We need a six-wheeled rover with a small arm for the student team's mock space missions. It's driven by radio through rock tunnels and over dry, dusty gravel. It carries experiments on its back and picks up stones. The tunnels are tight, so it must turn on the spot and also drive straight sideways. We'd build two a year.

What it has to do: carry 2.5 kg of boxes, which the students bolt down without drilling, and lift a 0.1 kg stone up to 50 mm across from the ground as far as 250 mm ahead of the wheels. It should do 0.3 m/s, climb 15 degrees fully loaded, and ride over 15 mm stones with the load on and the arm out. I want 20 minutes of steady driving from an 11.1 V lithium pack, because that's what our chargers suit. It has to pass an 800 mm doorway whatever the wheels are doing, park on a 900 mm long trolley, and weigh under 18 kg so that two students can lift it easily. It carries our computer board (85 x 56 mm, four M2.5 holes on 58 x 49), a 2.4 GHz aerial, and a little USB camera at least 400 mm off the ground. Anyone standing near must be able to stop all the motors with the palm of a hand.

The university's student machine shop makes it. There's no money for moulds or special tooling, and the hands are part-time, so repeated pieces and simple set-ups count. Keep bought parts and raw material under 3,000 euros a rover. Their hours are free.

**Design reasoning**

**What the brief comes to**

I plan on 14 kg, but the pieces may add up to nearer 16, so I size for 16 kg plus 2.5 kg on the deck and 0.1 kg in the gripper. That is 182 N, or 30 N a wheel. I take three times that on a bump. A 15 degree slope needs 182 x sin 15 = 47 N of push. Driving sideways means that every wheel steers through 90 degrees.

**1. A slotted deck that takes any box**

The deck is 400 mm of bought 240 x 40 slot-8 profile in 6063. A 6 mm plate would weigh about 1.6 kg against roughly 4.2, but every experiment would need new holes. The profile has six slots on top at 40 pitch and four below for legs and tray. It needs only sawing, drilling, tapping and a milled bay. I spend the mass to save labour and money.

**2. Six equal legs that keep the wheel upright**

Rocker arms would need unlike left and right pieces and a differential across the deck. For 15 mm stones I rely on six identical sprung legs, still to be tested, and one set-up serves all six.

A single swinging arm 117 long would tilt the steering axis by 23 degrees over its travel. Each leg is therefore a parallelogram of four 6061 bars, 117 between pivots, giving 117 x (sin 52 - sin 29) = 35 mm of wheel travel. The bars are clamped to stainless shafts that turn in plastic bushes.

A model-car damper lies between the bars. With its eyes midway between the pivots its length would never change, so each eye is set 7 mm off. The wheel then moves about 7.4 times as far as the damper. A 40 N/mm spring gives 40 / 7.4² = 0.7 N/mm at the wheel. Preloads of 3, 2.4 and 1.9 mm from front to rear carry the overhanging arm with one kind of spring.

The price of this lever is force: leaving out the leg's own weight, 30 N at the wheel is 220 N in the damper. The lower pair of bars then pulls (30 x 86 + 220 x 18) / 28 = about 235 N, or 350 N a bar on a bump.

**3. Steering that beats the wheel's rated pull**

The tyre's middle stands 69 mm outside the kingpin. At the motor's rated 0.7 N m the tyre pulls 0.7 / 0.06 = 12 N, which makes 0.8 N m about the kingpin. At the 1.8 N m peak it makes 2.07.

- A NEMA 11 stepper of 0.18 N m can't do this directly.
- Through a 20 to 1 worm alone it gives 0.18 x 20 x 0.43 = 1.5 N m, which is still short.
- With 2 to 1 bevels before the worm, 0.125 N m at 500 rpm becomes 0.125 x 40 x 0.43 = 2.1 N m, at 75 degrees a second.

The worm shaft is case-hardened 16MnCr5 and the wheel is bronze. Sealed bearings close both ends of the worm's bore, and a lid keeps the grease in from below. A shim behind the tail bearing sends the worm's thrust into the carrier instead of through the bevels. A magnet on the 42CrMo4 kingpin gives the absolute angle.

**4. Wheel drive inside the rim**

The planetary gearmotor sits in a 40 mm square knuckle that reaches into the wheel. Six of them push 6 x 0.7 / 0.06 = 70 N against the 47 needed. At 55 rpm a 120 mm tyre does 0.35 m/s. The 7075 hub runs in two ball bearings, the outer one centred only 5.5 mm from the tyre's middle, so the gearbox shaft carries torque and no wheel load. Tyres, foam and dampers are model-car parts, chosen for the price aim.

**5. An arm on the front edge**

A turntable on the deck would put the shoulder about 307 mm up. With 338 mm of arm it would reach only some 70 mm ahead of the tyres, and it would take deck space. Mounted on the front edge, the shoulder is 215 mm up and 277 ahead of the deck's middle. The reach along the ground is √(338² - 215²) = 261 mm, which ends 300 mm ahead of the tyres.

Straight out, the shoulder needs about 9.81 x (0.1 x 0.35 + 0.31 x 0.20 + 0.29 x 0.06) = 1.1 N m, from estimated masses. The base needs the same when the arm lies sideways. Three bus servos rated at 1.5 N m drive base, shoulder and elbow. Two ball bearings carry the base's spindle, and one carries the far side of the shoulder and of the elbow. Printed PETG suits these housings at two a year. The clamp, spindle and wrist collar are 6061.

The gripper's servo gives 0.15 / 0.035 / 2 = 2.1 N a finger. On rubber at a friction of 0.5 that holds 2.1 N, against a stone of 1 N. Geared cranks and parallel links open the pads to 55 mm.

**6. Power, stop and cables**

Battery and drive board hang under the deck behind a sheet tray. All drives at their peak, with the logic, draw 29 A from a pack rated at 40. The stop button stands on a yellow bracket 50 mm behind the deck, clear of the aerial. Each of its two contacts drops a relay of its own, and the two relays stand in series in the motor supply: with one alone, a relay that welds shut would let the motors run on. The relay next to the motors also shorts their supply. The computer stays on.

Leg cables follow the lower bars, and the drive motor's goes on in a loop past the kingpin. Arm cables pass under the base, up a groove in the turret and along one arm plate. The tray's grommets are slit, so cables go in with their plugs on.

**Making**

- Deck: sawn, drilled, servo bay milled.
- Leg brackets, carriers, lids, knuckles, arm bracket, mast foot: milled 6061. Pocket corners are rounded for the cutter.
- Links, bead rings, finger links, pads, tray, stop bracket: laser-cut. Tray and stop bracket are then bent.
- Shafts, worm shafts, kingpins, hubs, rims, spindle, collar, damper feet, pivot sleeves: turned, with milling where needed. The mast is drawn 7075 tube, threaded.
- Springs: coiled and painted.
- Arm sleeve: sewn from thin nylon cloth.
- Arm housings, plates, cranks, palm, fingers, battery cage, computer cover: printed PETG. Bearings are bonded into printed seats with the shaft in place to line them up.
- Drive board: a four-layer board with 2 oz copper.
- Bought: motors, servos, steering gears other than the worm, bearings, dampers, tyres, electronics, fasteners.

**Assembly and service**

1. Slide the slot nuts into the deck.
2. Build kingpin, lid and worm wheel on the bench and screw them into the carrier. Wind in the worm, choose the shim, fit the circlip, then the stepper and sensor.
3. Add knuckle, gearmotor and hub. Join carrier and bracket with shafts, damper and bars.
4. Fit each wheel with its one M4 screw, then bolt each leg up with two M6.
5. Hang board and battery, and close the tray with four screws.
6. Add the stop button, then the arm from the base outward, then mast, computer and aerial. Press foam into the three deck slots under both ends of the computer's cover and round the leads in the hole beneath it, screw the cover down with four M3, and pull the sleeve over the arm.

With the tray off and its cables unplugged, a leg comes off as a unit. The battery is reached by taking off the tray.

**Check against the brief**

The model shows the drive board bare, without its relays, and leaves out the arm's sleeve, the foam under the computer's cover and the wheel chocks. It also draws the front and rear preloads of the right side exchanged. On the rover the dampers' rings must be set to 3, 2.4 and 1.9 mm from front to rear on both sides, or the front right leg loses about 1.1 x 40 / 7.4 / 0.7 = 8 mm of its upward travel.

- 2.5 kg on the deck, bolted without drilling: met. It settles the legs about 25 / 6 / 0.7 = 6 mm.
- 0.1 kg stone, 50 mm, 250 mm ahead: met on reach (300) and opening (55). The lift is to be tested, since the arm's masses are estimates.
- 0.3 m/s: not shown over the whole charge. The motor's 55 rpm is at 12 V, so 11.1 V gives about 0.35 x 11.1 / 12 = 0.32, less what leads and bridges lose. Below about 10.4 V, which the pack reaches before it is empty, it falls short at rated torque. The speed on level ground has to be worked out from the motor's curve, or the gearmotor needs a ratio below 100:1.
- 15 degrees: met on firm ground, 70 N against 47. Rolling drag and grip on gravel are to be tested.
- 15 mm stones, loaded, arm out: about 17 mm of upward travel is left at the front legs. To be tested.
- 20 minutes: 5.2 Ah / (5.4 + 6 + 2 A) = 23 minutes, without the arm. Twenty minutes allow 15.6 A, which leaves 2.2 A to hold it. To be tested.
- Doorway 800: met. The worst case is about 705, with wheels part-steered and legs fully up.
- Trolley 900: met, about 805 with the arm parked forward, the gripper shut and the wheels straight.
- Under 18 kg: 14 planned, up to 16 expected. To be weighed.
- Camera at 400: met, 457, or 431 with the legs fully up.
- Computer board and 2.4 GHz aerial: met, on four M2.5 standoffs at 58 x 49 and in the deck's rear end. Radio range in the rock tunnels has to be tried there.
- Turning on the spot: met, with the corner wheels at 38 degrees.
- Driving sideways: to be tested. At 90 degrees a tyre clears the next motor by 19 mm. If all wheels turned together, it would pass that motor by only about 5 near 65 degrees, and the motor's cable loop stands about 10 mm out. The controller therefore turns them in diagonal pairs from straight ahead: front left with rear right, then the middle two, then rear left with front right, and back in reverse. The left tyres swing to the rear and the right ones to the front, which keeps the load centred. If all swung to the rear, 182 x 0.069 = 12.6 N m would tip the deck forward and put 12.6 / (4 x 0.1775) = 18 N more on each front wheel. That is about 25 mm of travel, where 17 are left. The loop reaches 79 mm from its kingpin and the turned tyre 89 from its own, so 177.5 - 79 - 89 leaves about 9 mm. All other steering stays below 55 degrees.
- Palm stop: met in layout, with a 30 mm head that faces up 203 mm above the ground. It is two contacts and two relays, not a rated safety circuit, so the university must be asked whether it may be used. If one relay welds shut the other still cuts the supply, and the controller allows a restart only when it reads that both have dropped. If the welded one is the relay next to the motors, nothing shorts their supply and they run out unbraked.
- 3,000 euros: not costed. The bought profile, model-car parts and printed arm serve it, but all bought parts and raw material must be priced before ordering.

Trade-offs and open points:

- Peak steering torque is 2.1 N m against a peak pull of 2.07, on an assumed efficiency of 0.43. It has to be measured, and if it is too low the wheel bridges' 2 A limit must come down. The stepper must hold the setting.
- A steering tyre passes the carrier by 2.3 mm.
- Two neighbouring wheels turned toward each other touch from about 24 degrees each, so the controller forbids it.
- Nothing has a brake. The rover may creep when parked or stopped on a slope, so a pair of wheel chocks goes with it. The arm may sink after a stop, with about 1.1 / 0.35 = 3 N at the gripper. Both stay open: the team must say whether it can work with this, or wheels and arm need brakes.
- Computer and arm would lie open to dust, so the computer has a printed cover and the arm wears a cloth sleeve, tied behind the shoulder and round the forearm. The gripper stays open. So do the 18 vents in the tray's floor, under the drive board: they need a dust filter, which isn't in the model yet. Heat under the cover and drag from the sleeve are to be tested.
- The hub's set screw on the motor's flat needs a trial at peak torque.

design.py (build123d, millimetres) builds the pieces and their assembly, and ends with product, the parts list, where each made piece names the folder of its shop programs. Its other words: bodies: what moves as one, the first standing still; joins: how the copies of a body hold; joints: a tree, each at 0 in the pose drawn; stops: copies that meet at the end of a range; loops: pins that close a linkage; couples: gears, screws, belts and cables; rolls: how it runs on the floor; springs: their two ends; cables: drawn only; order: each copy with the way it comes from, and how far; show: about six seconds of the product at work; along: threaded on before the wire is fixed; carries: the load of its use; yearly: how many are made in a year; spec: the ratings, loads, sizes and flows of such a product; drives: what moves each axis; tools: tool points with their payload. Part 1 of 4:

FILE: design.py
"""Six-wheeled rover with six sprung and steered legs and a sampling arm. The arm end, -y, is the front."""
import math
from collections import namedtuple

from build123d import *


# ---- Deck: slot 8 aluminium profile. Heights are measured from its top.
DECK_L, DECK_W, DECK_H = 400, 240, 40
TOP_SLOTS = (20, 60, 100)  # to each side of the middle
INNER_SLOT, OUTER_SLOT = 30, 90  # in the underside: the tray's and the legs'
SLOT_LIP = 4.5
TOP_SLOT = [(5, 0), (4, 1), (4, SLOT_LIP), (7.2, SLOT_LIP), (7.2, 9.3), (4.2, 12.3)]  # half widths and depths
LOW_SLOT = [(4, 0), (4, SLOT_LIP), (13, SLOT_LIP), (13, 8), (6, 16)]
EDGE_GROOVE = (110.5, 115.5, 0.8)  # from, to, depth
DECK_CELLS = [  # hollow cells of one half
    [(6, -15.3), (27, -15.3), (32, -21), (22.6, -21), (14, -30.8), (14, -37), (1.5, -37), (1.5, -26), (6, -23)],
    [(32, -3), (49.8, -3), (49.8, -10.5), (57, -17.7), (57, -25), (52, -30), (49, -30), (38.5, -19), (32, -12.5)],
    [(70.2, -3), (89.8, -3), (89.8, -10.5), (92, -15), (81, -21), (71, -31), (68, -31), (63, -25), (63, -17.7), (70.2, -10.5)],
    [(110.4, -4), (117, -4), (117, -37), (106, -37), (106, -30.8), (99, -22), (99, -15.3), (105.4, -15.3), (110.4, -10.5)]]
MIDDLE_CELL = (13, -3, -14.2)  # width, top, floor
DECK_PORT = (60, -32.5, 7)  # screw port: x, z, diameter
CORE_D = 5.65  # middle port; tapped 1/4-36 for the antenna's SMA socket
HARNESS_Y, HARNESS_D = 167, 15  # behind the computer: its leads come up here, plugs and all
SERVO_BAY = (26, 38, -9.4, 5.5)  # in the front end, for the arm's first servo: width, length, ceiling, corner radius

# ---- Leg: x outward from the deck's middle, y along the deck
LEG_PITCH = 177.5
LEG_W = 45  # bracket and carrier, between the links
LINK_L, LINK_W, LINK_T, LINK_DROOP = 117, 12, 6, 45
LINK_PILOT, LINK_HOLE = 2.5, 3.2  # depth of the recess that centres a pivot shaft, and the hole for its M3 screw
DROOP_MAX, DROOP_MIN = 52, 29  # 35 of wheel travel
PIVOT_X, PIVOT_Z, PIVOT_GAP, PIVOT_D = 128, -24, 40, 6
BUSH_OD, BUSH_L, BUSH_FLANGE, BUSH_T = 8, 6, 12, 1
LINK_Y = LEG_W / 2 + BUSH_T + 0.1  # a link's inner face
BRACKET_X, BRACKET_Z = (70, 135), (-70, -18)
BRACKET_WALL, BRACKET_ROOF, BRACKET_SCREW_Y = 2.5, 5.5, 14  # pocket in the underside
CABLE_Z, CABLE_NOTCH = -63, (12, 17.5, 4)  # the leg's cables are laid into the bracket from below: the notch's height, half its width, depth
EYE_SLOT_W, EYE_D, EYE_PIN, EYE_SINK = 10.5, 9.8, (4, 25, 7), 5.5  # PIN: the shoulder screw's diameter, shoulder and thread
UPPER_EYE, LOWER_EYE = (129.5, -37), (209.5, -134)  # each 7 off the middle between the pivots, so that the spring shortens as the wheel rises
SEAT_AT, SPRING_OD, SPRING_WIRE, SPRING_COILS, SPRING_FREE = 97, 19, 3, 5, 52.5  # 40 N/mm, 0.7 N/mm at the wheel; SEAT: on the foot, from the upper eye
PRELOADS = {"Front spring": 3, "Spring": 2.4, "Rear spring": 1.9}  # one kind of spring, set by the damper's ring so that the deck stands level under the overhanging arm
DAMPER_CAP, DAMPER_D, DAMPER_END, PRELOAD_RING = (28, 41), 12, 70, (4, 0.75)  # the body is threaded for the ring; RING: its thickness and pitch
DAMPER_BORE, DAMPER_STROKE, CHAMBER_END, PISTON_L, ROD_D, ROD_END, ROD_THREAD = 10, 20, 64, 4, 3, 95, 6
BUFFER_D, BUFFER_T, FOOT_SPIGOT_L = 11, 3, 3  # a rubber ring on the rod ends the wheel's way up

# ---- Steering. The carrier's origin is on the kingpin's axis, in its top face.
KINGPIN_X, CARRIER_TOP = 228, -114
CARRIER_X, CARRIER_H = (-24, 29), 40
WING_X, WING_Y, WING_R = -10, 40, 7  # the part under the stepper; R: the corner that the tyre swings round, rounded for it
LUG_X, LUG_H = -12, 13
WING_POCKETS, WING_POCKET_Y, WING_POCKET_R = [((-8, 24), 5), ((-8, 2), 30)], (18, 38), 3.5  # in its underside, round the worm's tail bearing: x and depth
WORM_MODULE, WORM_PD, WHEEL_TEETH, WORM_PLAY = 1, 8, 20, 0.08  # one start, right hand, 20 to 1, packed with EP2 grease; the stepper holds the setting
WORM_X, WORM_Z, WORM_L = (WORM_PD + WORM_MODULE * WHEEL_TEETH) / 2, -23, 12
WORM_LEAD = math.pi * WORM_MODULE
WHEEL_D, WHEEL_FACE, WHEEL_HUB, WHEEL_PIN = 23, 7, (14, 6.8), (3, 12, -30)  # throated; HUB: diameter and length; PIN: diameter, length and height of its spring pin
BEVEL_MODULE, BEVEL_FACE, BEVEL_PLAY = 0.6, 2.5, 0.05
Bevel = namedtuple("Bevel", "teeth bore hub neck back")  # neck, back: where the hub begins and ends, from the cones' apex
PINION, BEVEL = Bevel(15, 5, 11, 10.5, 19), Bevel(30, 8, 14, 6, 12)  # on the stepper and on the worm shaft, 2 to 1
STEPPER_Y, STEPPER_S, STEPPER_L, STEPPER_P, STEPPER_PILOT = 25, 28, 51, 23, 22  # NEMA 11
STEPPER_SHAFT, STEPPER_OUT, STEPPER_FLAT = 5, 15, 2  # diameter, length, and its flat from the axis
STEPPER_SEAT = STEPPER_L - 2.5  # under the heads of the four screws that run through it
FRONT_SLOT_W, FRONT_SLOT_DEEP = 10, 5
WORM_FRONT, WORM_REAR = -11, 31  # inner faces of the worm's bearings, 634 and 626
SHIM_BORE, SHIM_T, BORE_CLIP_T, BORE_GROOVE_W = 13, 0.3, 1, 1.1  # DIN 988 shims behind the 626, the thickest pack that lets the circlip seat: they keep the worm's thrust off the bevel gears
LID_T, LID_X, LID_Y, LID_R, LID_PLAY = 6.2, (-12.4, 26.5), (-16, 16), 3.4, 0.03
LID_SCREWS = [(x, y) for x in (-8.6, 22.7) for y in (-12.3, 12.3)]
ROOM_R, ROOM_TOP, WORM_ROOM = 11.9, -15.2, (16.5, 17)  # the wheel's room, and the bore round the worm: its diameter, and where the tail bearing's begins
TOP_BEARING_Z = -13.5  # underside of the 685 bearing
KINGPIN_D, KINGPIN_TOP_D, KINGPIN_FLOAT = 8, 5, 0.4  # FLOAT: at each face of the upper bearing, so that only the lower one locates it
SENSOR_D, SENSOR_T, SENSOR_SEAT, SENSOR_GROOVE = 12, 4, -4.5, (-3, 2.5, 3.5)  # GROOVE, open at the top, for its lead: x, width and depth
FLANGE_D, FLANGE_X, FLANGE_T, FLANGE_ROOF = 40, (-5.5, 12.5), 3, 3  # its flats lie in a slot of the knuckle and leave the lid's screws free
FLANGE_SCREWS = [(x, y) for x in (-1.5, 8) for y in (-15.5, 15.5)]
STEER_RANGE = [-90, 90]

# ---- Knuckle and wheel
KNUCKLE_X, KNUCKLE_S, AXLE_Z = (220, 280), 40, -175
KNUCKLE_HOLES = (6, 38, 31)  # they lighten its corners from inside the rim: diameter, depth, pattern
NOSE_D, NOSE_X, INNER_BEARING_X = 34, 294, 274  # the nose reaches into the rim and holds the outer of the hub's two bearings, 6801 and 6800
MOTOR_FACE_X, MOTOR_D, MOTOR_PCD, MOTOR_BOSS, MOTOR_SHAFT, MOTOR_FLAT = 268, 32, 26, 16, 6, 2.5
MOTOR_STEPS = (36, 73, 89, 108)  # gearbox, can, flux ring and encoder cap end so far behind the face
WHEEL_X = 297
TYRE_D, TYRE_W, TYRE_LUGS, TREAD_DEEP = 120, 40, 30, 2.5
RIM_D, RIM_WALL, RIM_FLANGE, RIM_W = 85, 1.2, 88, 38
CUP_D, CUP_BORE, WEB_Z, BOSS_Z, SPOKES = 62, 52, (4.5, 8.5), (0.5, 9.5), 6
BOSS_D, CUP_WALL, SHELF_T = (20, 26), 2, 4  # the boss inside and outside
RING_D, RING_T, RING_PCD = 92, 4, 74
HEX_AF, HEX_L, HEX_PLAY = 12, 5, 0.06  # the usual 12 mm wheel hexagon
DECK_TOP = TYRE_D / 2 - AXLE_Z

# ---- Arm
CLAMP_W, CLAMP_L, CLAMP_JAW, CLAMP_T, CLAMP_FRONT = 70, 60, 30, 15, 5
CLAMP_MOUTH, CLAMP_NOTCH = DECK_H + 0.2, 24.9  # the notch in the lower jaw holds the servo's tail
CLAMP_POCKETS = [((-12, 12), (4, 52), 10.5, 0), *[(xs, (4, 27), 5.5, -DECK_H - CLAMP_T) for xs in ((-32, -15.5), (15.5, 32))]]  # under the jaws: x, y, corner radius, mouth
CLAMP_ROOF = 3  # over them
CLAMP_SCREWS = [(x, y) for x in (-TOP_SLOTS[0], TOP_SLOTS[0]) for y in (11.5, 43.5)]
ARM_Z = -DECK_H / 2
BASE_FLANGE, BASE_FLANGE_T, BASE_PCD, BASE_D, BASE_L = 70, 4, 63, 57, 31
BASE_SEATS = (8, 19)  # rear faces of the two 6805 bearings
SPINDLE_D, SPINDLE_BORE, SPINDLE_FLANGE, SPINDLE_L = 25, 20.5, 46, 32
HORN_FLOAT = 0.5  # the spindle's horn stops so far short of the spline's end: the bearings locate the spindle, and the servo only turns it
SPINDLE_SCREWS = [(x, y) for x in (-6, 6) for y in (-17.5, 17.5)]
SHOULDER_Y, UPPER_L, UPPER_LEAN, FORE_RISE, WRIST_ROLL = -277.5, 125, 14.5, 14, 28
TURRET_W, TURRET_H, TURRET_NOSE, TURRET_RING = 36, 54, 13, 50
PLATE_X, PLATE_T, LOBE_D, WAIST_W, DISC_T = 21.5, 5, 60, 46, 3
WEB_Y, WEB_S, WEB_SCREWS = (15, 23), (48, 82), (54, 76)  # ties the two plates together
ELBOW_W, ELBOW_H, ELBOW_TAIL = 42, 40, 28
FORE_D, FORE_WALL, DRUM_AT, DOME_AT, DOME_END, DOME_SCREW_R = 56, 2.5, 39.5, 68.5, 90, 23.5
COLLAR_D, COLLAR_END, COLLAR_SHAFT = 36, 96, 20
COLLAR_BORE, COLLAR_SLOT_END = 9, 80  # the gripper's lead passes with its plug
LEDGE_D, LEDGE_L, LEDGE_SCREWS = 28, 16, [(8, -8.5), (8, 8.5)]  # half of the collar runs on under the palm, which lies flat on it
TURRET_GROOVE, LOOP_WAY = (11.5, 21.7, 3.5), 14  # the arm's cables come up the turret's side: from, to, depth; and leave the idler plate's recess
SERVO_L, SERVO_W, SERVO_H, SERVO_AX, SERVO_STUB = 45.2, 24.7, 29, 10.1, 6  # bus servo, 25-tooth spline
SERVO_HOLES = [(x, y) for x in (-11, -31) for y in (-10, 10)]
HORN_D, HORN_TOP, HORN_T, HORN_PCD = 20, 4, 3, 14
MICRO_L, MICRO_W, MICRO_AX, MICRO_UP, MICRO_DOWN, MICRO_EAR_T, MICRO_COLLAR, MICRO_TOP = 22.8, 12.2, 6.1, 6.8, 15.9, 2.5, 10.8, 13.8  # from its ears' underside
MICRO_HOLES, MICRO_SPLINE, EAR_PILOT, EAR_DEEP = (-19.2, 8.6), 4.8, 1.9, 8
LEVER_HUB, LEVER_L, LEVER_W, LEVER_T, LEVER_FLOOR = 7.5, 11, 4, 3, 1  # the small servos' lever horns, sunk in the collar and in the crank
WRIST_SERVO_AT = 60

# ---- Gripper: x forward from the collar's face, y the way the fingers open
PALM_T, GRIP_MODULE, GRIP_TEETH, GRIP_PLAY = 6, 1.5, 18, 0.1
CRANK_AT, GUIDE_AT = (43, GRIP_MODULE * GRIP_TEETH / 2), (66, 5)
CRANK_L, CRANK_T, GUIDE_T, GRIP_OPEN, FINGER_L = 35, 6.3, 3, 55, 54
PIVOT_HOLE, SLEEVE_BORE, SLEEVE_L = 4.5, 3.1, PALM_T + 0.6  # the holes in palm and fingers are reamed
SLEEVE_D = PIVOT_HOLE - 0.04
GRIP_SERVO_Z = 8.3
PAD_L, PAD_T, PAD_GIVE, TIP_L, TIP_W = 8, 3, 1, 13, 7.2  # a rubber pad on each fingertip; GIVE: the fingers shut so far into each, more than the linkage's play

# ---- On the deck
FOOT_W, FOOT_L, FOOT_T, FOOT_R, FOOT_SCREWS = 32, 50, 3, 1.5, (20, 40)
FOOT_SPIGOT, FOOT_GUIDE = (12, 12), 7  # diameter and length, in the deck; GUIDE: a plain bore above the thread, which takes the mast's bending
MAST_D, MAST_BORE, MAST_TOP, MAST_PITCH, MAST_LEAD = 8, 4, 216, 1, 0.7
CAMERA_Z, CAMERA_S, CAMERA_LEAD = 222, 22, (3, 19, 7)
PI_L, PI_W, PI_T, PI_HOLES, PI_Y, PI_Z = 85, 56, 1.4, (58, 49), 130, 5  # Raspberry Pi hole pattern
PI_RADIO = (65.5, 45)  # its U.FL socket, from its corner
COVER_X, COVER_Y, COVER_H, COVER_T, COVER_FLANGE = (-37, 80), (97.5, 179), 27, 2, (9.5, 3)  # against dust, over the computer, its plugs and the harness hole; FLANGE: length and thickness
COVER_SCREWS = [(x, y) for x in (-29.6, 29.6) for y in (COVER_Y[0] - 5, COVER_Y[1] + 5)]  # in the deck's webs, between slot and cell
ANTENNA_Y, ANTENNA_D, ANTENNA_TOP = 239, 13, 150

# ---- Stop button: it faces up from a yellow bracket behind the deck, clear of deck and antenna for a palm
STOP_X, STOP_OUT, STOP_Z, STOP_HOLE = -60, 50, -59, 16.2  # OUT: from the deck's end; Z: the face that it stands on
STOP_W, STOP_T, STOP_TOP = 46, 3, -10  # the bracket
STOP_SCREWS = [(0, -16), (-11, -35.5), (11, -35.5)]
STOP_TABS = (8.8, 13.3, -34)  # the button's solder tabs: their pattern, and their ends below the face

# ---- Under the deck: board and battery hang from it, face down, and the tray only covers them
TRAY_W, TRAY_Y, TRAY_H, TRAY_T, TRAY_FLANGE = 130, (-135, 178), 38, 1.5, 20
TRAY_SCREWS = [(x, y) for y in (TRAY_Y[0] - 11, TRAY_Y[1] + 11) for x in (-INNER_SLOT, INNER_SLOT)]
SOCKET_X, LEG_ROWS = 48.5, (-62, 28, -17)  # on the board: the sockets of the front, middle and rear legs
LEG_SOCKETS = {"motor": 14, "stepper": -3, "sensor": -15}  # along a row
SOCKETS = {"battery": (-14, 78), "switch": (-46, 83), "stop": (-33, 83), "computer": (42, 56), "charger": (44, 83),
           "base": (-6.5, -77.5), "shoulder": (6.5, -77.5), "elbow": (-6.5, -69), "hand": (6.5, -69)}
BATTERY_LEADS = (22, 27)  # where they cross the board's rear edge
GROMMET_D, GROMMET_X, GROMMET_Y, GROMMET_Z = 12, (-SOCKET_X, 0, SOCKET_X), (0, 165), CABLE_Z + DECK_H + TRAY_H
GROMMET_NECK = 11  # each grommet is slit, and its hole open upward, so that cables are laid in with their plugs on
PANEL_Z, SWITCH_X, SWITCH_CUT, JACK_X = 19, 38, (19.2, 12.9), -38
BOARD_W, BOARD_L, BOARD_T, BOARD_Y, BOARD_GAP = 120, 176, 1.6, -40, 6
BOARD_SCREWS = [(x, y) for x in (-56, 56) for y in (-84, 2, 84)]
PACK, PACK_Y, CAGE_WALL, CAGE_H = (111, 68, 20), 92, 2, 24
CAGE_SCREWS = [(x, y) for x in (-50, 50) for y in (-PACK[1] / 2 - 5, PACK[1] / 2 + 5)]

# ---- Worked out
X, Y, Z = Vector(1, 0, 0), Vector(0, 1, 0), Vector(0, 0, 1)
UP = (Align.CENTER, Align.CENTER, Align.MIN)
CUT = Mode.SUBTRACT
PITCH = {2: 0.4, 2.5: 0.45, 3: 0.5, 4: 0.7, 5: 0.8, 6: 1}
BEARINGS = {626: (6, 19, 6), 634: (4, 16, 5), 685: (5, 11, 5), 686: (6, 13, 5), 688: (8, 16, 5), 6800: (10, 19, 5), 6801: (12, 21, 5), 6804: (20, 32, 7), 6805: (25, 37, 7)}  # bore, outside, width
SEAL_D, SEAL_LAND, SEAL_SUNK, SEAL_DEEP = 16.5, 9, 0.2, 0.9  # the 626-2RS: its seals lie in the outer ring, below the faces, and their lips run on a land at each end of the inner one
N7, K5 = 0.008, 0.006  # interference of a bearing that is held by its fit: in a bore, on a shaft
G6 = 0.01  # play of a shaft that slides into a bearing
GLUE_PLAY = 0.3  # round a bearing that is bonded into a printed seat, with its shaft in place to line it up
SINK = 6.8  # countersink for ISO 10642 M3


def polar(r, angle):
    return r * math.cos(math.radians(angle)), r * math.sin(math.radians(angle))


def ring_of(d, count, first=0):
    return [polar(d / 2, first + 360 * k / count) for k in range(count)]


def corners(w, h, x=0, y=0):
    return [(x + a * w / 2, y + b * h / 2) for a in (-1, 1) for b in (-1, 1)]


def eye_distance(droop):
    """The damper's length with the links so many degrees below level."""
    now, rest = polar(LINK_L, -droop), polar(LINK_L, -LINK_DROOP)
    return math.dist(UPPER_EYE, (LOWER_EYE[0] + now[0] - rest[0], LOWER_EYE[1] + now[1] - rest[1]))


LINK_RUN = polar(LINK_L, -LINK_DROOP)
INNER_PIVOTS = [(PIVOT_X, PIVOT_Z), (PIVOT_X, PIVOT_Z - PIVOT_GAP)]
OUTER_PIVOTS = [(x + LINK_RUN[0], z + LINK_RUN[1]) for x, z in INNER_PIVOTS]
DAMPER_L = eye_distance(LINK_DROOP)
SUSPENSION_RANGE = [DROOP_MIN - LINK_DROOP, DROOP_MAX - LINK_DROOP]
STROKE = [eye_distance(LINK_DROOP + turn) - DAMPER_L for turn in SUSPENSION_RANGE]
LID_TOP = LID_T - CARRIER_H
LOW_BEARING_TOP = 5 - CARRIER_H
FLANGE_TOP = AXLE_Z + KNUCKLE_S / 2 - CARRIER_TOP
TURRET_BACK = -SHOULDER_Y - DECK_L / 2 - HORN_TOP - HORN_FLOAT - SPINDLE_L
POCKET = (-SERVO_AX - 0.3, SERVO_L - SERVO_AX + 0.3, SERVO_W / 2 + 0.3)  # a bus servo's pocket: from, to, half width
ELBOW_SERVO_X, SHOULDER_SERVO_X = HORN_TOP - PLATE_X, HORN_TOP + DISC_T - PLATE_X

# A hole: kind (drill, flat, ream, bore, tap), mouth, direction, diameter, depth, lead-in; a tapped one is blind unless through
Bore = namedtuple("Bore", "kind at way d deep lead through", defaults=(0, False))


def core_of(b):
    """Diameter and depth of the drilled hole under a thread."""
    return b.d - PITCH[b.d], b.deep + (0 if b.through else 2 * PITCH[b.d])


# ---- Features that many pieces share
def block(xs, ys, zs, mode=Mode.ADD):
    with Locations((sum(xs) / 2, sum(ys) / 2, sum(zs) / 2)):
        Box(abs(xs[1] - xs[0]), abs(ys[1] - ys[0]), abs(zs[1] - zs[0]), mode=mode)


def rounded_box(xs, ys, radius):
    with BuildSketch() as sketch:
        with Locations((sum(xs) / 2, sum(ys) / 2)):
            RectangleRounded(xs[1] - xs[0], ys[1] - ys[0], radius)
    return sketch.sketch


def rod(d, start, way, length, mode=Mode.ADD):
    with Locations(Plane(start, z_dir=way)):
        Cylinder(d / 2, length, align=UP, mode=mode)


def turned(outline, mode=Mode.ADD, at=Plane.XY):
    """Revolves (radius, z) points about z."""
    with BuildSketch(Plane(at.origin, x_dir=at.x_dir, z_dir=-at.y_dir)) as half:
        Polygon(*outline, align=None)
    revolve(half.sketch, Axis(at.origin, at.z_dir), mode=mode)


def slot_cut(plane, ends, width, deep):
    with BuildSketch(plane) as slot:
        SlotCenterPoint(((ends[0][0] + ends[1][0]) / 2, (ends[0][1] + ends[1][1]) / 2), ends[1], width)
    extrude(slot.sketch, -deep, mode=CUT)


def drill(bores):
    for b in bores:
        r, point = b.d / 2, math.tan(math.radians(20))
        side = [(r + b.lead, 0), (r, b.lead)] if b.lead else [(r, 0)]
        if b.kind == "tap" and not b.through:
            core, deep = core_of(b)
            end = [(core / 2, b.deep), (core / 2, deep), (0, deep + point * core / 2)]
        else:
            end = [(0, b.deep + point * r * (b.kind == "drill" and not b.through))]
        turned([(0, 0), *side, (r, b.deep), *end], CUT, Plane(b.at, z_dir=b.way))


def through(d, at, way, deep, lead=0):
    return Bore("drill", at, way, d, deep, lead, True)


def tooth_outline(module, teeth, play, angles, helix=0):
    """Involute flanks, 20 degrees, of the teeth that point along these angles: for each the points of its first and second flank."""
    cos = math.cos(math.radians(helix))
    pitch, press = module * teeth / 2 / cos, math.atan(math.tan(math.radians(20)) / cos)
    base, root, tip = pitch * math.cos(press), pitch - 1.25 * module, pitch + module

    def half(r):
        a = math.acos(min(base / r, 1))
        return math.degrees((math.pi * module / 2 - play) / cos / 2 / pitch + math.tan(press) - press - math.tan(a) + a)

    radii = [root, (root + pitch) / 2 + 0.1 * module, pitch, (pitch + tip) / 2, tip]
    return [([polar(r, a - half(r)) for r in radii], [polar(r, a + half(r)) for r in radii[::-1]]) for a in angles]


def gear_sketch(flanks, plane=Plane.XY):
    with BuildSketch(plane) as gear:
        with BuildLine():
            for (first, second), (following, _) in zip(flanks, flanks[1:] + flanks[:1]):
                Spline(*first)
                Line(first[-1], second[0])
                Spline(*second)
                Line(second[-1], following[0])
        make_face()
    return gear.sketch


# ---- Deck. Origin: the middle of its top face.
def deck_outline():
    top = [(c + s * w, -d) for c in TOP_SLOTS for s, side in ((-1, TOP_SLOT), (1, TOP_SLOT[::-1])) for w, d in side]
    a, b, deep = EDGE_GROOVE
    edge = [(a, 0), (a, -deep), (b, -deep), (b, 0), (DECK_W / 2 - 0.5, 0), (DECK_W / 2, -0.5), (DECK_W / 2, 0.5 - DECK_H), (DECK_W / 2 - 0.5, -DECK_H)]
    low = [(c + s * w, d - DECK_H) for c in (OUTER_SLOT, INNER_SLOT) for s, side in ((1, LOW_SLOT), (-1, LOW_SLOT[::-1])) for w, d in side]
    half = top + edge + low
    return [(-x, z) for x, z in half] + half[::-1]


def deck_section():
    with BuildSketch() as section:
        Polygon(*deck_outline(), align=None)
        with BuildSketch(mode=CUT) as cells:
            for cell in DECK_CELLS:
                Polygon(*cell[::-1], align=None)
            with Locations(DECK_PORT[:2]):
                Circle(DECK_PORT[2] / 2)
            mirror(about=Plane.YZ)
        with Locations((0, -DECK_H / 2)):
            Circle(CORE_D / 2, mode=CUT)
        wide, top, floor = MIDDLE_CELL
        with Locations((0, (top + floor) / 2)):
            Rectangle(wide, top - floor, mode=CUT)
    return section.sketch


ANTENNA_THREAD = (6.35, 0.706, 10)  # SMA, 1/4-36: diameter, pitch, depth
DECK_BORES = [through(FOOT_SPIGOT[0] + 0.2, (0, 0, 0), -Z, DECK_H, 0.5), through(HARNESS_D, (0, HARNESS_Y, 0), -Z, DECK_H, 0.5),  # for the mast's foot and the computer's leads
              *[Bore("tap", (STOP_X + x, DECK_L / 2, z), -Y, 4, 9) for x, z in STOP_SCREWS],
              *[Bore("tap", (x, y, 0), -Z, 3, 6.5) for x, y in corners(*FOOT_SCREWS) + COVER_SCREWS],
              *[Bore("tap", (x, y, 0), -Z, 2.5, 7.5) for x, y in corners(*PI_HOLES, 0, PI_Y)],
              *[Bore("tap", (x, middle + y, -DECK_H), Z, 3, 7, 0.25) for middle, screws in ((BOARD_Y, BOARD_SCREWS), (PACK_Y, CAGE_SCREWS)) for x, y in screws]]


def make_deck():
    wide, long, ceiling, radius = SERVO_BAY
    with BuildPart() as deck:
        with BuildSketch(Plane.XZ):
            add(deck_section())
        extrude(amount=DECK_L / 2, both=True)
        with BuildSketch(Plane.XY.offset(ceiling)):
            with Locations((0, -DECK_L / 2)):
                RectangleRounded(wide, 2 * long, radius)
        extrude(amount=-DECK_H, mode=CUT)
        drill(DECK_BORES)
        rod(ANTENNA_THREAD[0], (0, DECK_L / 2, -DECK_H / 2), -Y, ANTENNA_THREAD[2], CUT)
    return deck.part


# ---- Suspension
def pivot_bores(pivots, eye):
    """Seats for the bushes, and the screw through the damper's eye."""
    front = -LEG_W / 2
    return [*[Bore("ream", (x, front, z), Y, BUSH_OD, LEG_W, 0.3, True) for x, z in pivots],
            *[Bore("lead", (x, -front, z), -Y, BUSH_OD, 1, 0.3) for x, z in pivots],
            *[Bore("flat", (eye[0], s * front, eye[1]), s * Y, 7.5, EYE_SINK) for s in (1, -1)],
            Bore("flat", (eye[0], front + EYE_SINK, eye[1]), Y, EYE_PIN[0] + 0.1, EYE_PIN[1]),
            Bore("tap", (eye[0], -front - EYE_SINK, eye[1]), -Y, 3, LEG_W - 2 * EYE_SINK - EYE_PIN[1], 0, True)]


BRACKET_AT = (DECK_W / 2, -DECK_H)  # the bracket's origin is the deck's lower edge


def on_bracket(x, z):
    return x - BRACKET_AT[0], z - BRACKET_AT[1]


(BRACKET_IN, BRACKET_LOW), (BRACKET_OUT, BRACKET_HIGH) = on_bracket(BRACKET_X[0], BRACKET_Z[0]), on_bracket(BRACKET_X[1], BRACKET_Z[1])
BRACKET_SLOT = (3.5, (-12, 4.5))  # for the damper's eye: floor, centres of its ends
BRACKET_POCKET = ((BRACKET_IN + BRACKET_WALL, BRACKET_SLOT[0] - BRACKET_WALL), (BRACKET_WALL - LEG_W / 2, LEG_W / 2 - BRACKET_WALL), 5.5)  # x, y, corner radius
BRACKET_BORES = [*pivot_bores([on_bracket(*p) for p in INNER_PIVOTS], on_bracket(*UPPER_EYE)),
                 *[through(6.6, (OUTER_SLOT - BRACKET_AT[0], y, 0), -Z, BRACKET_ROOF) for y in (-BRACKET_SCREW_Y, BRACKET_SCREW_Y)]]


def make_leg_bracket(bores=BRACKET_BORES):
    sides, (floor, ends), (high, half, deep) = (-LEG_W / 2, LEG_W / 2), BRACKET_SLOT, CABLE_NOTCH
    with BuildPart() as bracket:
        block((BRACKET_IN, BRACKET_OUT), sides, (BRACKET_LOW, 0))
        block((0, BRACKET_OUT), sides, (0, BRACKET_HIGH))
        with BuildSketch(Plane.XY.offset(BRACKET_LOW)):
            add(rounded_box(*BRACKET_POCKET))
        extrude(amount=-BRACKET_LOW - BRACKET_ROOF, mode=CUT)
        slot_cut(Plane.YZ.offset(BRACKET_OUT), [(0, z) for z in ends], EYE_SLOT_W, BRACKET_OUT - floor)
        block((BRACKET_IN, BRACKET_IN + deep), (-half, half), (BRACKET_LOW, BRACKET_LOW + high), CUT)
        drill(bores)
    return bracket.part


LINK_BORES = [b for x in (0, LINK_L) for b in (Bore("flat", (x, 0, LINK_T), -Z, PIVOT_D, LINK_PILOT, 0.3), through(LINK_HOLE, (x, 0, LINK_T - LINK_PILOT), -Z, LINK_T - LINK_PILOT))]


def make_link(bores=LINK_BORES):
    with BuildPart() as link:
        with BuildSketch():
            SlotCenterPoint((LINK_L / 2, 0), (LINK_L, 0), LINK_W)
        extrude(amount=LINK_T)
        drill(bores)
    return link.part


SHAFT_L, SHAFT_R = 2 * (LINK_Y + LINK_PILOT), (PIVOT_D - 0.04) / 2
SHAFT_OUTLINE = [(SHAFT_R - 0.2, SHAFT_L / 2), (SHAFT_R, SHAFT_L / 2 - 0.2), (SHAFT_R, 0.2 - SHAFT_L / 2), (SHAFT_R - 0.2, -SHAFT_L / 2)]
SHAFT_BORES = [Bore("tap", (0, 0, s * SHAFT_L / 2), -s * Z, 3, 7.5) for s in (1, -1)]  # the two screws are tightened against each other to 1.1 N m: 115 MPa on the link


def solid_of(outline):
    """Closes an outer outline along the axis."""
    return [(0, outline[0][1]), *outline, (0, outline[-1][1])]


def make_pivot_shaft():
    with BuildPart() as shaft:
        turned(solid_of(SHAFT_OUTLINE))
        drill(SHAFT_BORES)
    return shaft.part


# The damper's pieces lie along z from its upper eye. Fully drawn out, it ends the wheel's way down.
PISTON_AT = CHAMBER_END - PISTON_L - STROKE[1]
BUFFER_AT = DAMPER_END - STROKE[0]  # it meets the body when the wheel is right up
FOOT_AT, SPIGOT_R = BUFFER_AT + BUFFER_T, SPRING_OD / 2 - SPRING_WIRE - 0.2
FOOT_OUTLINE = [(BUFFER_D / 2, FOOT_AT), (BUFFER_D / 2, SEAT_AT - FOOT_SPIGOT_L - 1), (SPIGOT_R, SEAT_AT - FOOT_SPIGOT_L), (SPIGOT_R, SEAT_AT), (SPRING_OD / 2, SEAT_AT), (SPRING_OD / 2, SEAT_AT + 2),
                (EYE_D / 2, SEAT_AT + 2), (EYE_D / 2, DAMPER_L)]
FOOT_BORES = [Bore("flat", (0, 0, FOOT_AT), Z, ROD_D + 1, ROD_END - ROD_THREAD - FOOT_AT), Bore("tap", (0, 0, ROD_END - ROD_THREAD), Z, ROD_D, ROD_THREAD + 1),
              Bore("ream", (0, -EYE_D / 2, DAMPER_L), Y, EYE_PIN[0] + 0.03, EYE_D, 0, True)]


def spring_length(name):
    return SPRING_FREE - PRELOADS[name]


def make_damper_body():
    start, end = DAMPER_CAP
    with BuildPart() as body:
        turned(solid_of([(4, 2), (4, start - 2), (8, start), (9, start + 1), (9, end), (DAMPER_D / 2, end), (DAMPER_D / 2, DAMPER_END - 0.5), (DAMPER_D / 2 - 0.5, DAMPER_END)]))
        Sphere(EYE_D / 2)
        rod(6, (0, -EYE_D / 2, 0), Y, EYE_D)
        rod(EYE_PIN[0] + 0.03, (0, -EYE_D, 0), Y, 2 * EYE_D, CUT)
        rod(DAMPER_BORE, (0, 0, CHAMBER_END), -Z, PISTON_L + DAMPER_STROKE, CUT)
        rod(ROD_D + 0.06, (0, 0, CHAMBER_END), Z, DAMPER_END - CHAMBER_END, CUT)
    return body.part


def make_preload_ring():
    """Origin in the face that the spring bears on."""
    with BuildPart() as ring:
        rod(SPRING_OD, (0, 0, 0), -Z, PRELOAD_RING[0])
        chamfer(ring.edges().group_by(Axis.Z)[0], 0.5)
        rod(DAMPER_D, (0, 0, 0), -Z, PRELOAD_RING[0], CUT)
    return ring.part


def make_damper_rod():
    with BuildPart() as piston:
        rod(DAMPER_BORE - 0.08, (0, 0, PISTON_AT), Z, PISTON_L)
        rod(ROD_D, (0, 0, PISTON_AT), Z, ROD_END - PISTON_AT)
    return piston.part


def make_damper_foot():
    with BuildPart() as foot:
        turned(solid_of(FOOT_OUTLINE))
        with Locations((0, 0, DAMPER_L)):
            Sphere(EYE_D / 2, arc_size1=0, align=UP)
        drill(FOOT_BORES)
    return foot.part


def make_spring(name):
    with BuildPart() as spring:
        Cylinder(SPRING_OD / 2, spring_length(name), align=UP)
        Cylinder(SPRING_OD / 2 - SPRING_WIRE, spring_length(name), align=UP, mode=CUT)
    return spring.part


# ---- Steering
def on_carrier(x, z):
    return x - KINGPIN_X, z - CARRIER_TOP


def lid_sketch(play=0.0):
    return rounded_box(*[(low + play, high - play) for low, high in (LID_X, LID_Y)], LID_R - play)


STEPPER_SCREWS = corners(STEPPER_P, STEPPER_P, WORM_X, STEPPER_Y)
CARRIER_SLOT = (-13, (-21.5, -5.5))  # for the damper's foot: floor, centres of its ends
WORM_NOSE, WORM_TAIL = WORM_FRONT - BEARINGS[634][2], WORM_REAR + BEARINGS[626][2]
CLIP_AT = WORM_TAIL + SHIM_T
CLIP_GROOVE = (20, CLIP_AT + BORE_CLIP_T - BORE_GROOVE_W, BORE_GROOVE_W)  # DIN 472, 19 x 1: diameter, from, width
SENSOR_Z = SENSOR_SEAT + SENSOR_T / 2
CARRIER_BORES = [*pivot_bores([on_carrier(*p) for p in OUTER_PIVOTS], on_carrier(*LOWER_EYE)),
                 Bore("flat", (0, 0, 0), -Z, SENSOR_D + 0.1, -SENSOR_SEAT, 0.3), Bore("bore", (0, 0, SENSOR_SEAT), -Z, BEARINGS[685][1] - N7, SENSOR_SEAT - TOP_BEARING_Z),
                 through(9, (0, 0, TOP_BEARING_Z), -Z, TOP_BEARING_Z - ROOM_TOP),
                 Bore("bore", (WORM_X, STEPPER_Y, 0), -Z, STEPPER_PILOT + 0.1, 2.3), Bore("flat", (WORM_X, STEPPER_Y, -2.3), -Z, PINION.hub + 1, 16),
                 *[Bore("tap", (x, y, 0), -Z, 2.5, 7.5) for x, y in STEPPER_SCREWS],
                 *[Bore("tap", (x, y, LID_TOP), Z, 2.5, 5.5) for x, y in LID_SCREWS],
                 Bore("bore", (WORM_X, WING_Y, WORM_Z), -Y, BEARINGS[626][1], WING_Y - WORM_ROOM[1], 0.3), Bore("flat", (WORM_X, WORM_ROOM[1], WORM_Z), -Y, WORM_ROOM[0], WORM_ROOM[1] - WORM_FRONT),
                 Bore("bore", (WORM_X, WORM_FRONT, WORM_Z), -Y, BEARINGS[634][1] - N7, WORM_FRONT - WORM_NOSE),
                 through(9, (WORM_X, FRONT_SLOT_DEEP - LEG_W / 2, WORM_Z), Y, WORM_NOSE + LEG_W / 2 - FRONT_SLOT_DEEP),
                 Bore("tap", (CARRIER_SLOT[0], 0, SENSOR_Z), X, 3, -CARRIER_SLOT[0] - 5.5, 0, True)]  # a set screw holds the angle sensor on its seat


def make_carrier(bores=CARRIER_BORES):
    sides, (floor, ends), (lead_x, lead_w, lead_deep) = (-LEG_W / 2, LEG_W / 2), CARRIER_SLOT, SENSOR_GROOVE
    with BuildPart() as carrier:
        block(CARRIER_X, sides, (-CARRIER_H, 0))
        block((WING_X, CARRIER_X[1]), (0, WING_Y), (-CARRIER_H, 0))
        fillet(carrier.edges().filter_by(Axis.Z).group_by(Axis.Y)[-1].sort_by(Axis.X)[-1], WING_R)
        block((CARRIER_X[0], LUG_X), sides, (0, LUG_H))
        with BuildSketch(Plane.XY.offset(-CARRIER_H)):
            add(lid_sketch())
        extrude(amount=LID_T, mode=CUT)
        rod(2 * ROOM_R, (0, 0, LID_TOP), Z, ROOM_TOP - LID_TOP, CUT)
        for xs, deep in WING_POCKETS:
            with BuildSketch(Plane.XY.offset(-CARRIER_H)):
                add(rounded_box(xs, WING_POCKET_Y, WING_POCKET_R))
            extrude(amount=deep, mode=CUT)
        slot_cut(Plane(origin=(CARRIER_X[0], 0, 0), x_dir=-Y, z_dir=-X), [(0, z) for z in ends], EYE_SLOT_W, floor - CARRIER_X[0])
        slot_cut(Plane.XZ.offset(LEG_W / 2), [(WORM_X, -CARRIER_H - 1), (WORM_X, WORM_Z)], FRONT_SLOT_W, FRONT_SLOT_DEEP)
        slot_cut(Plane.XY, [(lead_x, 0), (lead_x, WING_Y + 1)], lead_w, lead_deep)
        drill(bores)
        if bores:
            rod(CLIP_GROOVE[0], (WORM_X, CLIP_GROOVE[1], WORM_Z), Y, CLIP_GROOVE[2], CUT)
    return carrier.part


LID_BORES = [Bore("bore", (0, 0, -CARRIER_H), Z, BEARINGS[688][1] - N7, 5, 0.3), through(13, (0, 0, LOW_BEARING_TOP), Z, LID_T - 5),
             *[b for x, y in LID_SCREWS for b in (Bore("flat", (x, y, -CARRIER_H), Z, 4.8, 2.7), through(2.8, (x, y, 2.7 - CARRIER_H), Z, LID_T - 2.7))]]


def make_gear_lid(bores=LID_BORES):
    with BuildPart() as lid:
        with BuildSketch(Plane.XY.offset(-CARRIER_H)):
            add(lid_sketch(LID_PLAY))
        extrude(amount=LID_T)
        drill(bores)
    return lid.part


WORM_TIP, WORM_ROOT, WORM_NECK, WORM_CONE = WORM_PD / 2 + WORM_MODULE, WORM_PD / 2 - 1.25 * WORM_MODULE, 2.7, 2.3  # the nose's neck passes the wheel's throat
WORM_GAP, FLANK = 0.66, math.tan(math.radians(20))  # width of the groove's floor, and the slope of its sides
BEVEL_AT = STEPPER_Y - BEVEL.back  # the shoulder for the bevel gear
NOSE_R, BEVEL_R, TAIL_R = (BEARINGS[634][0] + K5) / 2, (BEVEL.bore - 2 * G6) / 2, (BEARINGS[626][0] + K5) / 2
WORM_OUTLINE = [(TAIL_R - 0.3, WORM_TAIL), (TAIL_R, WORM_TAIL - 0.3), (TAIL_R, WORM_REAR), (BEVEL_R, WORM_REAR), (BEVEL_R, BEVEL_AT), (WORM_TIP, BEVEL_AT), (WORM_TIP, BEVEL_AT - 1.5),
                (WORM_NECK + 0.6, BEVEL_AT - 1.5), (WORM_NECK, BEVEL_AT - 2.1), (WORM_NECK, WORM_L / 2 + WORM_CONE), (WORM_TIP, WORM_L / 2), (WORM_TIP, -WORM_L / 2), (WORM_NECK, -WORM_L / 2 - WORM_CONE),
                (WORM_NECK, WORM_FRONT), (NOSE_R, WORM_FRONT), (NOSE_R, WORM_NOSE + 0.3), (NOSE_R - 0.3, WORM_NOSE)]
WORM_FLAT = (3.5, BEVEL_AT + 0.5, 4)  # for the bevel gear's set screw: from the axis, from, length


def make_worm_shaft():
    spread = (WORM_TIP + 0.1 - WORM_ROOT) * FLANK + WORM_GAP / 2
    with BuildPart() as groove:
        with BuildLine() as path:
            Helix(WORM_LEAD, WORM_LEAD, WORM_PD / 2)
        with BuildSketch(Plane.XZ):
            Polygon((WORM_ROOT, -WORM_GAP / 2), (WORM_TIP + 0.1, -spread), (WORM_TIP + 0.1, spread), (WORM_ROOT, WORM_GAP / 2), align=None)
        sweep(path=path.line, is_frenet=True)
    with BuildPart() as shaft:
        turned(solid_of(WORM_OUTLINE))
        for turn in range(-3, 3):
            with Locations((0, 0, turn * WORM_LEAD)):
                add(groove.part, mode=CUT)
        block((WORM_FLAT[0], WORM_TIP), (-WORM_TIP, WORM_TIP), (WORM_FLAT[1], WORM_FLAT[1] + WORM_FLAT[2]), CUT)
    return shaft.part


def wheel_gap(up):
    """The gap that the worm's thread sweeps out of its wheel, so far above the wheel's middle: the points of its two flanks."""
    pitch, tip = WORM_X - WORM_PD / 2, WORM_TIP + 0.25 * WORM_MODULE
    floor, inmost = WORM_X - math.sqrt(tip**2 - up**2), max(WORM_ROOT, abs(up))
    section = [(WORM_X - math.sqrt(r**2 - up**2), (WORM_LEAD - WORM_GAP + WORM_PLAY) / 2 - (r - WORM_ROOT) * FLANK, WORM_LEAD * math.asin(up / r) / math.tau)
               for r in (tip - (tip - inmost) * k / 40 for k in range(40))]  # of the thread: distance from the wheel's axis, half thickness, shift

    def flank(r, side):
        angle = max(abs(math.acos(x / r) - math.sqrt(r**2 - x**2) / pitch) + (half + side * shift) / pitch for x, half, shift in section if x < r)
        return polar(r, side * math.degrees(angle))

    radii = [floor + (WHEEL_D / 2 + 0.1 - floor) * k / 6 for k in (0.1, 1, 2, 3, 4, 5, 6)]
    return [flank(r, -1) for r in radii], [flank(r, 1) for r in radii[::-1]]


def make_worm_wheel():
    (hub, hub_l), (pin, _, pin_z), half = WHEEL_HUB, WHEEL_PIN, WHEEL_FACE / 2
    with BuildPart() as gap:
        for up in (k * (half + 0.1) / 3 for k in range(-3, 4)):
            with BuildSketch(Plane.XY.offset(WORM_Z + up)):
                with BuildLine():
                    first, second = wheel_gap(up)
                    Spline(*first)
                    Polyline(first[-1], (WHEEL_D / 2 + 1, 0), second[0])
                    Spline(*second)
                    Line(second[-1], first[0])
                make_face()
        loft()
    with BuildPart() as wheel:
        rod(WHEEL_D, (0, 0, WORM_Z - half), Z, WHEEL_FACE)
        with Locations((0, 0, WORM_Z)):
            Torus(WORM_X, WORM_PD / 2 - WORM_MODULE, mode=CUT)  # the throat
        with PolarLocations(0, WHEEL_TEETH, 180 / WHEEL_TEETH):
            add(gap.part, mode=CUT)
        rod(hub, (0, 0, WORM_Z - half), -Z, hub_l)
        drill([through(KINGPIN_D, (0, 0, WORM_Z - half - hub_l), Z, WHEEL_FACE + hub_l, 0.3), through(pin, (0, -hub, pin_z), Y, 2 * hub)])
    return wheel.part


KINGPIN_END, KINGPIN_STEP = TOP_BEARING_Z + BEARINGS[685][2] + KINGPIN_FLOAT, TOP_BEARING_Z - KINGPIN_FLOAT
TOP_R, SHANK_R, SEAT_R = (KINGPIN_TOP_D - G6) / 2, (KINGPIN_D - 2 * G6) / 2, (KINGPIN_D + K5) / 2  # only the lower bearing's seat is tight
KINGPIN_OUTLINE = [(TOP_R - 0.3, KINGPIN_END), (TOP_R, KINGPIN_END - 0.3), (TOP_R, KINGPIN_STEP), (SHANK_R - 0.7, KINGPIN_STEP), (SHANK_R, KINGPIN_STEP - 0.7), (SHANK_R, LOW_BEARING_TOP + 0.5),
                   (SEAT_R, LOW_BEARING_TOP), (SEAT_R, -CARRIER_H), (5.2, -CARRIER_H), (5.2, FLANGE_TOP), (FLANGE_D / 2, FLANGE_TOP), (FLANGE_D / 2, FLANGE_TOP - FLANGE_T)]
KINGPIN_BORES = [Bore("tap", (0, 0, KINGPIN_END), -Z, 3, 7), through(WHEEL_PIN[0], (0, -KINGPIN_D / 2, WHEEL_PIN[2]), Y, KINGPIN_D),
                 *[Bore("tap", (x, y, FLANGE_TOP - FLANGE_T), Z, 3, FLANGE_T, 0, True) for x, y in FLANGE_SCREWS]]


def make_kingpin():
    with BuildPart() as pin:
        turned(solid_of(KINGPIN_OUTLINE))
        for x in FLANGE_X:
            block((x, math.copysign(FLANGE_D, x)), (-FLANGE_D, FLANGE_D), (FLANGE_TOP - FLANGE_T, FLANGE_TOP), CUT)
        drill(KINGPIN_BORES)
    return pin.part


def make_bevel(own, mate):
    """The cones meet at the origin, the hub lies along +z."""
    pitch = Vector(own.teeth, 0, mate.teeth) * BEVEL_MODULE / 2
    out, small = Y.cross(pitch.normalized()), 1 - BEVEL_FACE / pitch.length
    spur = own.teeth / out.X  # the spur gear that has the same teeth
    (first, second), = tooth_outline(BEVEL_MODULE, spur, BEVEL_PLAY, [0])
    heel = [pitch + out * (x - BEVEL_MODULE * spur / 2) + Y * y for x, y in [(first[0][0] - 0.2, first[0][1]), *first, *second, (second[-1][0] - 0.2, second[-1][1])]]
    root, back = pitch - out * 1.25 * BEVEL_MODULE, pitch - out * 2 * BEVEL_MODULE
    with BuildPart() as tooth:
        loft([Face(Wire.make_polygon([p * f for p in heel])) for f in (0.998, small + 0.002)], ruled=True)
    with BuildPart() as gear:
        turned(solid_of([(root.X * small - 0.2, root.Z * small), (root.X * small, root.Z * small), (root.X, root.Z), (back.X + 0.3, own.neck), (own.hub / 2, own.neck), (own.hub / 2, own.back)]))
        with PolarLocations(0, own.teeth):
            add(tooth.part)
        rod(own.bore, (0, 0, 0), Z, own.back, CUT)
        rod(3, (0, 0, own.back - 2.5), X, own.hub, CUT)
    return gear.part


def make_stepper_body():
    """Origin in the middle of its flange, the shaft along +z."""
    with BuildPart() as body:
        with BuildSketch() as square:
            Rectangle(STEPPER_S, STEPPER_S)
            chamfer(square.vertices(), 2.6)
        extrude(amount=1 - STEPPER_L)
        Cylinder(STEPPER_PILOT / 2, 2, align=UP)
        rod(STEPPER_SHAFT + 0.1, (0, 0, 2), -Z, 8, CUT)
        for x, y in corners(STEPPER_P, STEPPER_P):
            rod(2.8, (x, y, 0), -Z, STEPPER_L, CUT)
            rod(4.8, (x, y, -STEPPER_SEAT), -Z, STEPPER_L, CUT)
        rod(8, (0, 0, -STEPPER_L + 0.3), Z, 1)  # rear bearing
    return body.part


def make_stepper_cap():
    with BuildPart() as cap:
        with BuildSketch(Plane.XY.offset(-STEPPER_L)) as square:
            Rectangle(STEPPER_S - 1, STEPPER_S - 1)
            chamfer(square.vertices(), 3.3)
            Circle(4, mode=CUT)
            with GridLocations(STEPPER_P, STEPPER_P, 2, 2):
                Circle(2.6, mode=CUT)
        extrude(amount=1)
    return cap.part


def make_stepper_plug():
    with BuildPart() as plug:
        block((-6, 6), (-STEPPER_S / 2, -STEPPER_S / 2 - 14), (2 - STEPPER_L, 3.2 - STEPPER_L))
        block((-5, 5), (-STEPPER_S / 2 - 3, -STEPPER_S / 2 - 9), (-STEPPER_L, 6 - STEPPER_L))
    return plug.part


def make_stepper_shaft():
    with BuildPart() as shaft:
        rod(STEPPER_SHAFT, (0, 0, -5.9), Z, STEPPER_OUT + 5.9)
        chamfer(shaft.edges().group_by(Axis.Z)[-1], 0.3)
        block((STEPPER_FLAT, STEPPER_SHAFT), (-STEPPER_SHAFT, STEPPER_SHAFT), (4, STEPPER_OUT), CUT)
    return shaft.part


def make_angle_sensor():
    with BuildPart() as sensor:
        Cylinder(SENSOR_D / 2, SENSOR_T)
    return sensor.part


def make_magnet_screw():
    with BuildPart() as screw:
        Cylinder(3.3, 2.5, align=UP)
        rod(3, (0, 0, 0), -Z, 6)
        block((-3.3, 3.3), (-0.4, 0.4), (1.7, 2.5), CUT)
    return screw.part


# ---- Knuckle and wheel. The knuckle's origin is where kingpin and axle cross; the wheel's pieces lie along z from the tyre's middle.
KNUCKLE_IN, KNUCKLE_OUT, NOSE_END, MOTOR_FACE, INNER_SEAT = (x - KINGPIN_X for x in (*KNUCKLE_X, NOSE_X, MOTOR_FACE_X, INNER_BEARING_X))
HUB_SCREW_X = KNUCKLE_OUT + 3.5  # the hub's set screw is reached through a hole in the nose
FLANGE_SLOT, FLANGE_HEADS = (FLANGE_X[0] - 0.03, FLANGE_X[1] + 0.03), KNUCKLE_S / 2 - FLANGE_T - FLANGE_ROOF
KNUCKLE_BORES = [Bore("flat", (KNUCKLE_IN, 0, 0), X, MOTOR_D + 0.25, MOTOR_FACE - KNUCKLE_IN, 0.4),
                 Bore("bore", (NOSE_END, 0, 0), -X, BEARINGS[6801][1], 5, 0.3), Bore("flat", (NOSE_END - 5, 0, 0), -X, BEARINGS[6800][1] + 0.5, NOSE_END - INNER_SEAT - 10),
                 Bore("bore", (INNER_SEAT + 5, 0, 0), -X, BEARINGS[6800][1] - N7, 5), Bore("bore", (INNER_SEAT, 0, 0), -X, MOTOR_BOSS + 0.05, INNER_SEAT - MOTOR_FACE, 0, True),
                 *[through(3.2, (NOSE_END, y, z), -X, NOSE_END - MOTOR_FACE) for y, z in ring_of(MOTOR_PCD, 4, 45)], through(4.5, (HUB_SCREW_X, 0, KNUCKLE_S / 2), -Z, 12),
                 *[Bore("drill", (KNUCKLE_OUT, y, z), -X, *KNUCKLE_HOLES[:2]) for y, z in corners(KNUCKLE_HOLES[2], KNUCKLE_HOLES[2])],
                 *[b for x, y in FLANGE_SCREWS for b in (Bore("flat", (x, y, -KNUCKLE_S / 2), Z, 6, KNUCKLE_S / 2 + FLANGE_HEADS),  # the flange's screws go in from below, before the motor
                                                         through(3.3, (x, y, KNUCKLE_S / 2 - FLANGE_T), -Z, FLANGE_ROOF))]]


def make_knuckle(bores=KNUCKLE_BORES):
    half = KNUCKLE_S / 2
    with BuildPart() as knuckle:
        block((KNUCKLE_IN, KNUCKLE_OUT), (-half, half), (-half, half))
        rod(NOSE_D, (KNUCKLE_OUT, 0, 0), X, NOSE_END - KNUCKLE_OUT)
        block(FLANGE_SLOT, (-half, half), (half - FLANGE_T, half), CUT)
        drill(bores)
    return knuckle.part


def make_gearmotor():
    """Origin in the gearbox's face, the shaft along +z, +y upward."""
    box, can, flux, cap = MOTOR_STEPS
    r = MOTOR_D / 2
    with BuildPart() as motor:
        turned(solid_of([(MOTOR_BOSS / 2, 2), (MOTOR_BOSS / 2, 0), (r - 0.4, 0), (r, -0.4), (r, -box), (r - 1.5, -box), (r - 1.5, -box - 1), (r - 0.3, -box - 1),
                         (r - 0.3, 1 - can), (r - 1.5, 1 - can), (r - 1.5, -can), (r + 0.5, -can), (r + 0.5, 1 - flux), (r - 1.5, 1 - flux), (r - 1.5, -flux), (r + 1, -flux), (r + 1, 0.6 - cap), (r + 0.4, -cap)]))
        for angle in (-55, 55):  # flats of the encoder's cap
            with Locations(Location((0, 0, -(flux + cap) / 2), (0, 0, angle)) * Location((0, r + 2, 0))):
                Box(MOTOR_D, 7, cap - flux, mode=CUT)
        rod(8, (0, 2, -cap), -Z, 1.5)  # over the magnet
        block((-5.5, 5.5), (8, 12), (-cap, 4 - cap), CUT)  # six-way socket
        rod(MOTOR_SHAFT + 0.1, (0, 0, 2), -Z, 8, CUT)
        with PolarLocations(MOTOR_PCD / 2, 4, 45):
            Cylinder(1.5, 11, mode=CUT)
    return motor.part

def make_gearmotor_shaft():
    with BuildPart() as shaft:
        rod(MOTOR_SHAFT, (0, 0, -5.9), Z, 25.9)
        chamfer(shaft.edges().group_by(Axis.Z)[-1], 0.4)
        block((MOTOR_FLAT, MOTOR_SHAFT), (-MOTOR_SHAFT, MOTOR_SHAFT), (6, 20), CUT)
    return shaft.part


HUB_SEAT, HUB_END = NOSE_X - WHEEL_X, INNER_BEARING_X - WHEEL_X - 0.5  # SEAT: the outer bearing's outer face
HUB_TOP, HUB_COLLAR, HUB_SCREW_Z, HUB_FLOOR = BOSS_Z[0] + HEX_L - 0.2, 17, HUB_SCREW_X + KINGPIN_X - WHEEL_X, -6.5  # FLOOR: of the motor shaft's bore
HUB_R, HUB_END_R = (BEARINGS[6801][0] + K5) / 2, (BEARINGS[6800][0] - G6) / 2  # shoulder and circlip hold the outer bearing; the inner one floats
HUB_GROOVE = (11.5, HUB_SEAT - 6.1, 1.1)  # DIN 471, 12 x 1
HUB_OUTLINE = [(6.2, HUB_TOP), (6.6, HUB_TOP - 0.4), (6.6, BOSS_Z[0]), (HUB_COLLAR / 2, BOSS_Z[0]), (HUB_COLLAR / 2, HUB_SEAT + 0.5), (7.2, HUB_SEAT + 0.5), (7.2, HUB_SEAT),
               (HUB_R, HUB_SEAT), (HUB_R, HUB_GROOVE[1] - 0.5), (HUB_R - 0.02, HUB_GROOVE[1] - 1), (HUB_R - 0.02, HUB_END + 6), (HUB_END_R, HUB_END + 6), (HUB_END_R, HUB_END + 0.4), (HUB_END_R - 0.4, HUB_END)]
HUB_BORES = [Bore("ream", (0, 0, HUB_END), Z, MOTOR_SHAFT, HUB_FLOOR - HUB_END, 0.3), Bore("tap", (0, 0, HUB_TOP), -Z, 4, HUB_TOP - HUB_FLOOR, 0, True),
             Bore("tap", (HUB_R, 0, HUB_SCREW_Z), -X, 4, HUB_R - 1, 0, True)]


def clip_groove(d, start, wide):
    """Round a shaft along z."""
    turned([(d / 2, start), (d, start), (d, start + wide), (d / 2, start + wide)], CUT)


def make_hub():
    with BuildPart() as hub:
        turned(solid_of(HUB_OUTLINE))
        clip_groove(*HUB_GROOVE)
        with BuildSketch(Plane.XY.offset(BOSS_Z[0])):
            Circle(HUB_COLLAR / 2)
            RegularPolygon((HEX_AF - HEX_PLAY) / 2, 6, major_radius=False, mode=CUT)
        extrude(amount=HEX_L, mode=CUT)
        drill(HUB_BORES)
    return hub.part


SHELF_Z = RIM_W / 2 - RING_T  # the bead ring's seat
RIM_OUTLINE = [(CUP_D / 2 - 0.4, RIM_W / 2), (CUP_D / 2, RIM_W / 2 - 0.4), (CUP_D / 2, SHELF_Z), (RIM_D / 2 - 0.5, SHELF_Z), (RIM_D / 2, SHELF_Z - 0.5), (RIM_D / 2, 1.5 - RIM_W / 2), (RIM_FLANGE / 2, 1.5 - RIM_W / 2), (RIM_FLANGE / 2, -RIM_W / 2)]
RIM_BORES = [Bore("flat", (0, 0, BOSS_Z[1]), -Z, 11, 2), through(4.3, (0, 0, BOSS_Z[1] - 2), -Z, 2),
             *[Bore("drill", (x, y, BOSS_Z[1]), -Z, 2.5, 2) for x, y in ring_of(19, SPOKES, 30)],
             *[Bore("drill", (x, y, RIM_W / 2), -Z, 2.5, 2) for x, y in ring_of((CUP_D + CUP_BORE) / 2, 2 * SPOKES, 15)],
             *[Bore("tap", (x, y, SHELF_Z), -Z, 3, SHELF_T, 0, True) for x, y in ring_of(RING_PCD, SPOKES)]]


def rim_windows():
    cup = CUP_BORE / 2
    with BuildSketch() as windows:
        Circle(cup - 1.5)
        Circle(BOSS_D[1] / 2 + 1, mode=CUT)
        with PolarLocations(cup / 2, SPOKES, 30):
            Rectangle(cup, 6, mode=CUT)
        fillet(windows.vertices(), 2.2)
    return windows.sketch


def hex_socket():
    with BuildSketch() as socket:
        RegularPolygon(HEX_AF / 2, 6, major_radius=False)
        fillet(socket.vertices(), 1.6)
    return socket.sketch
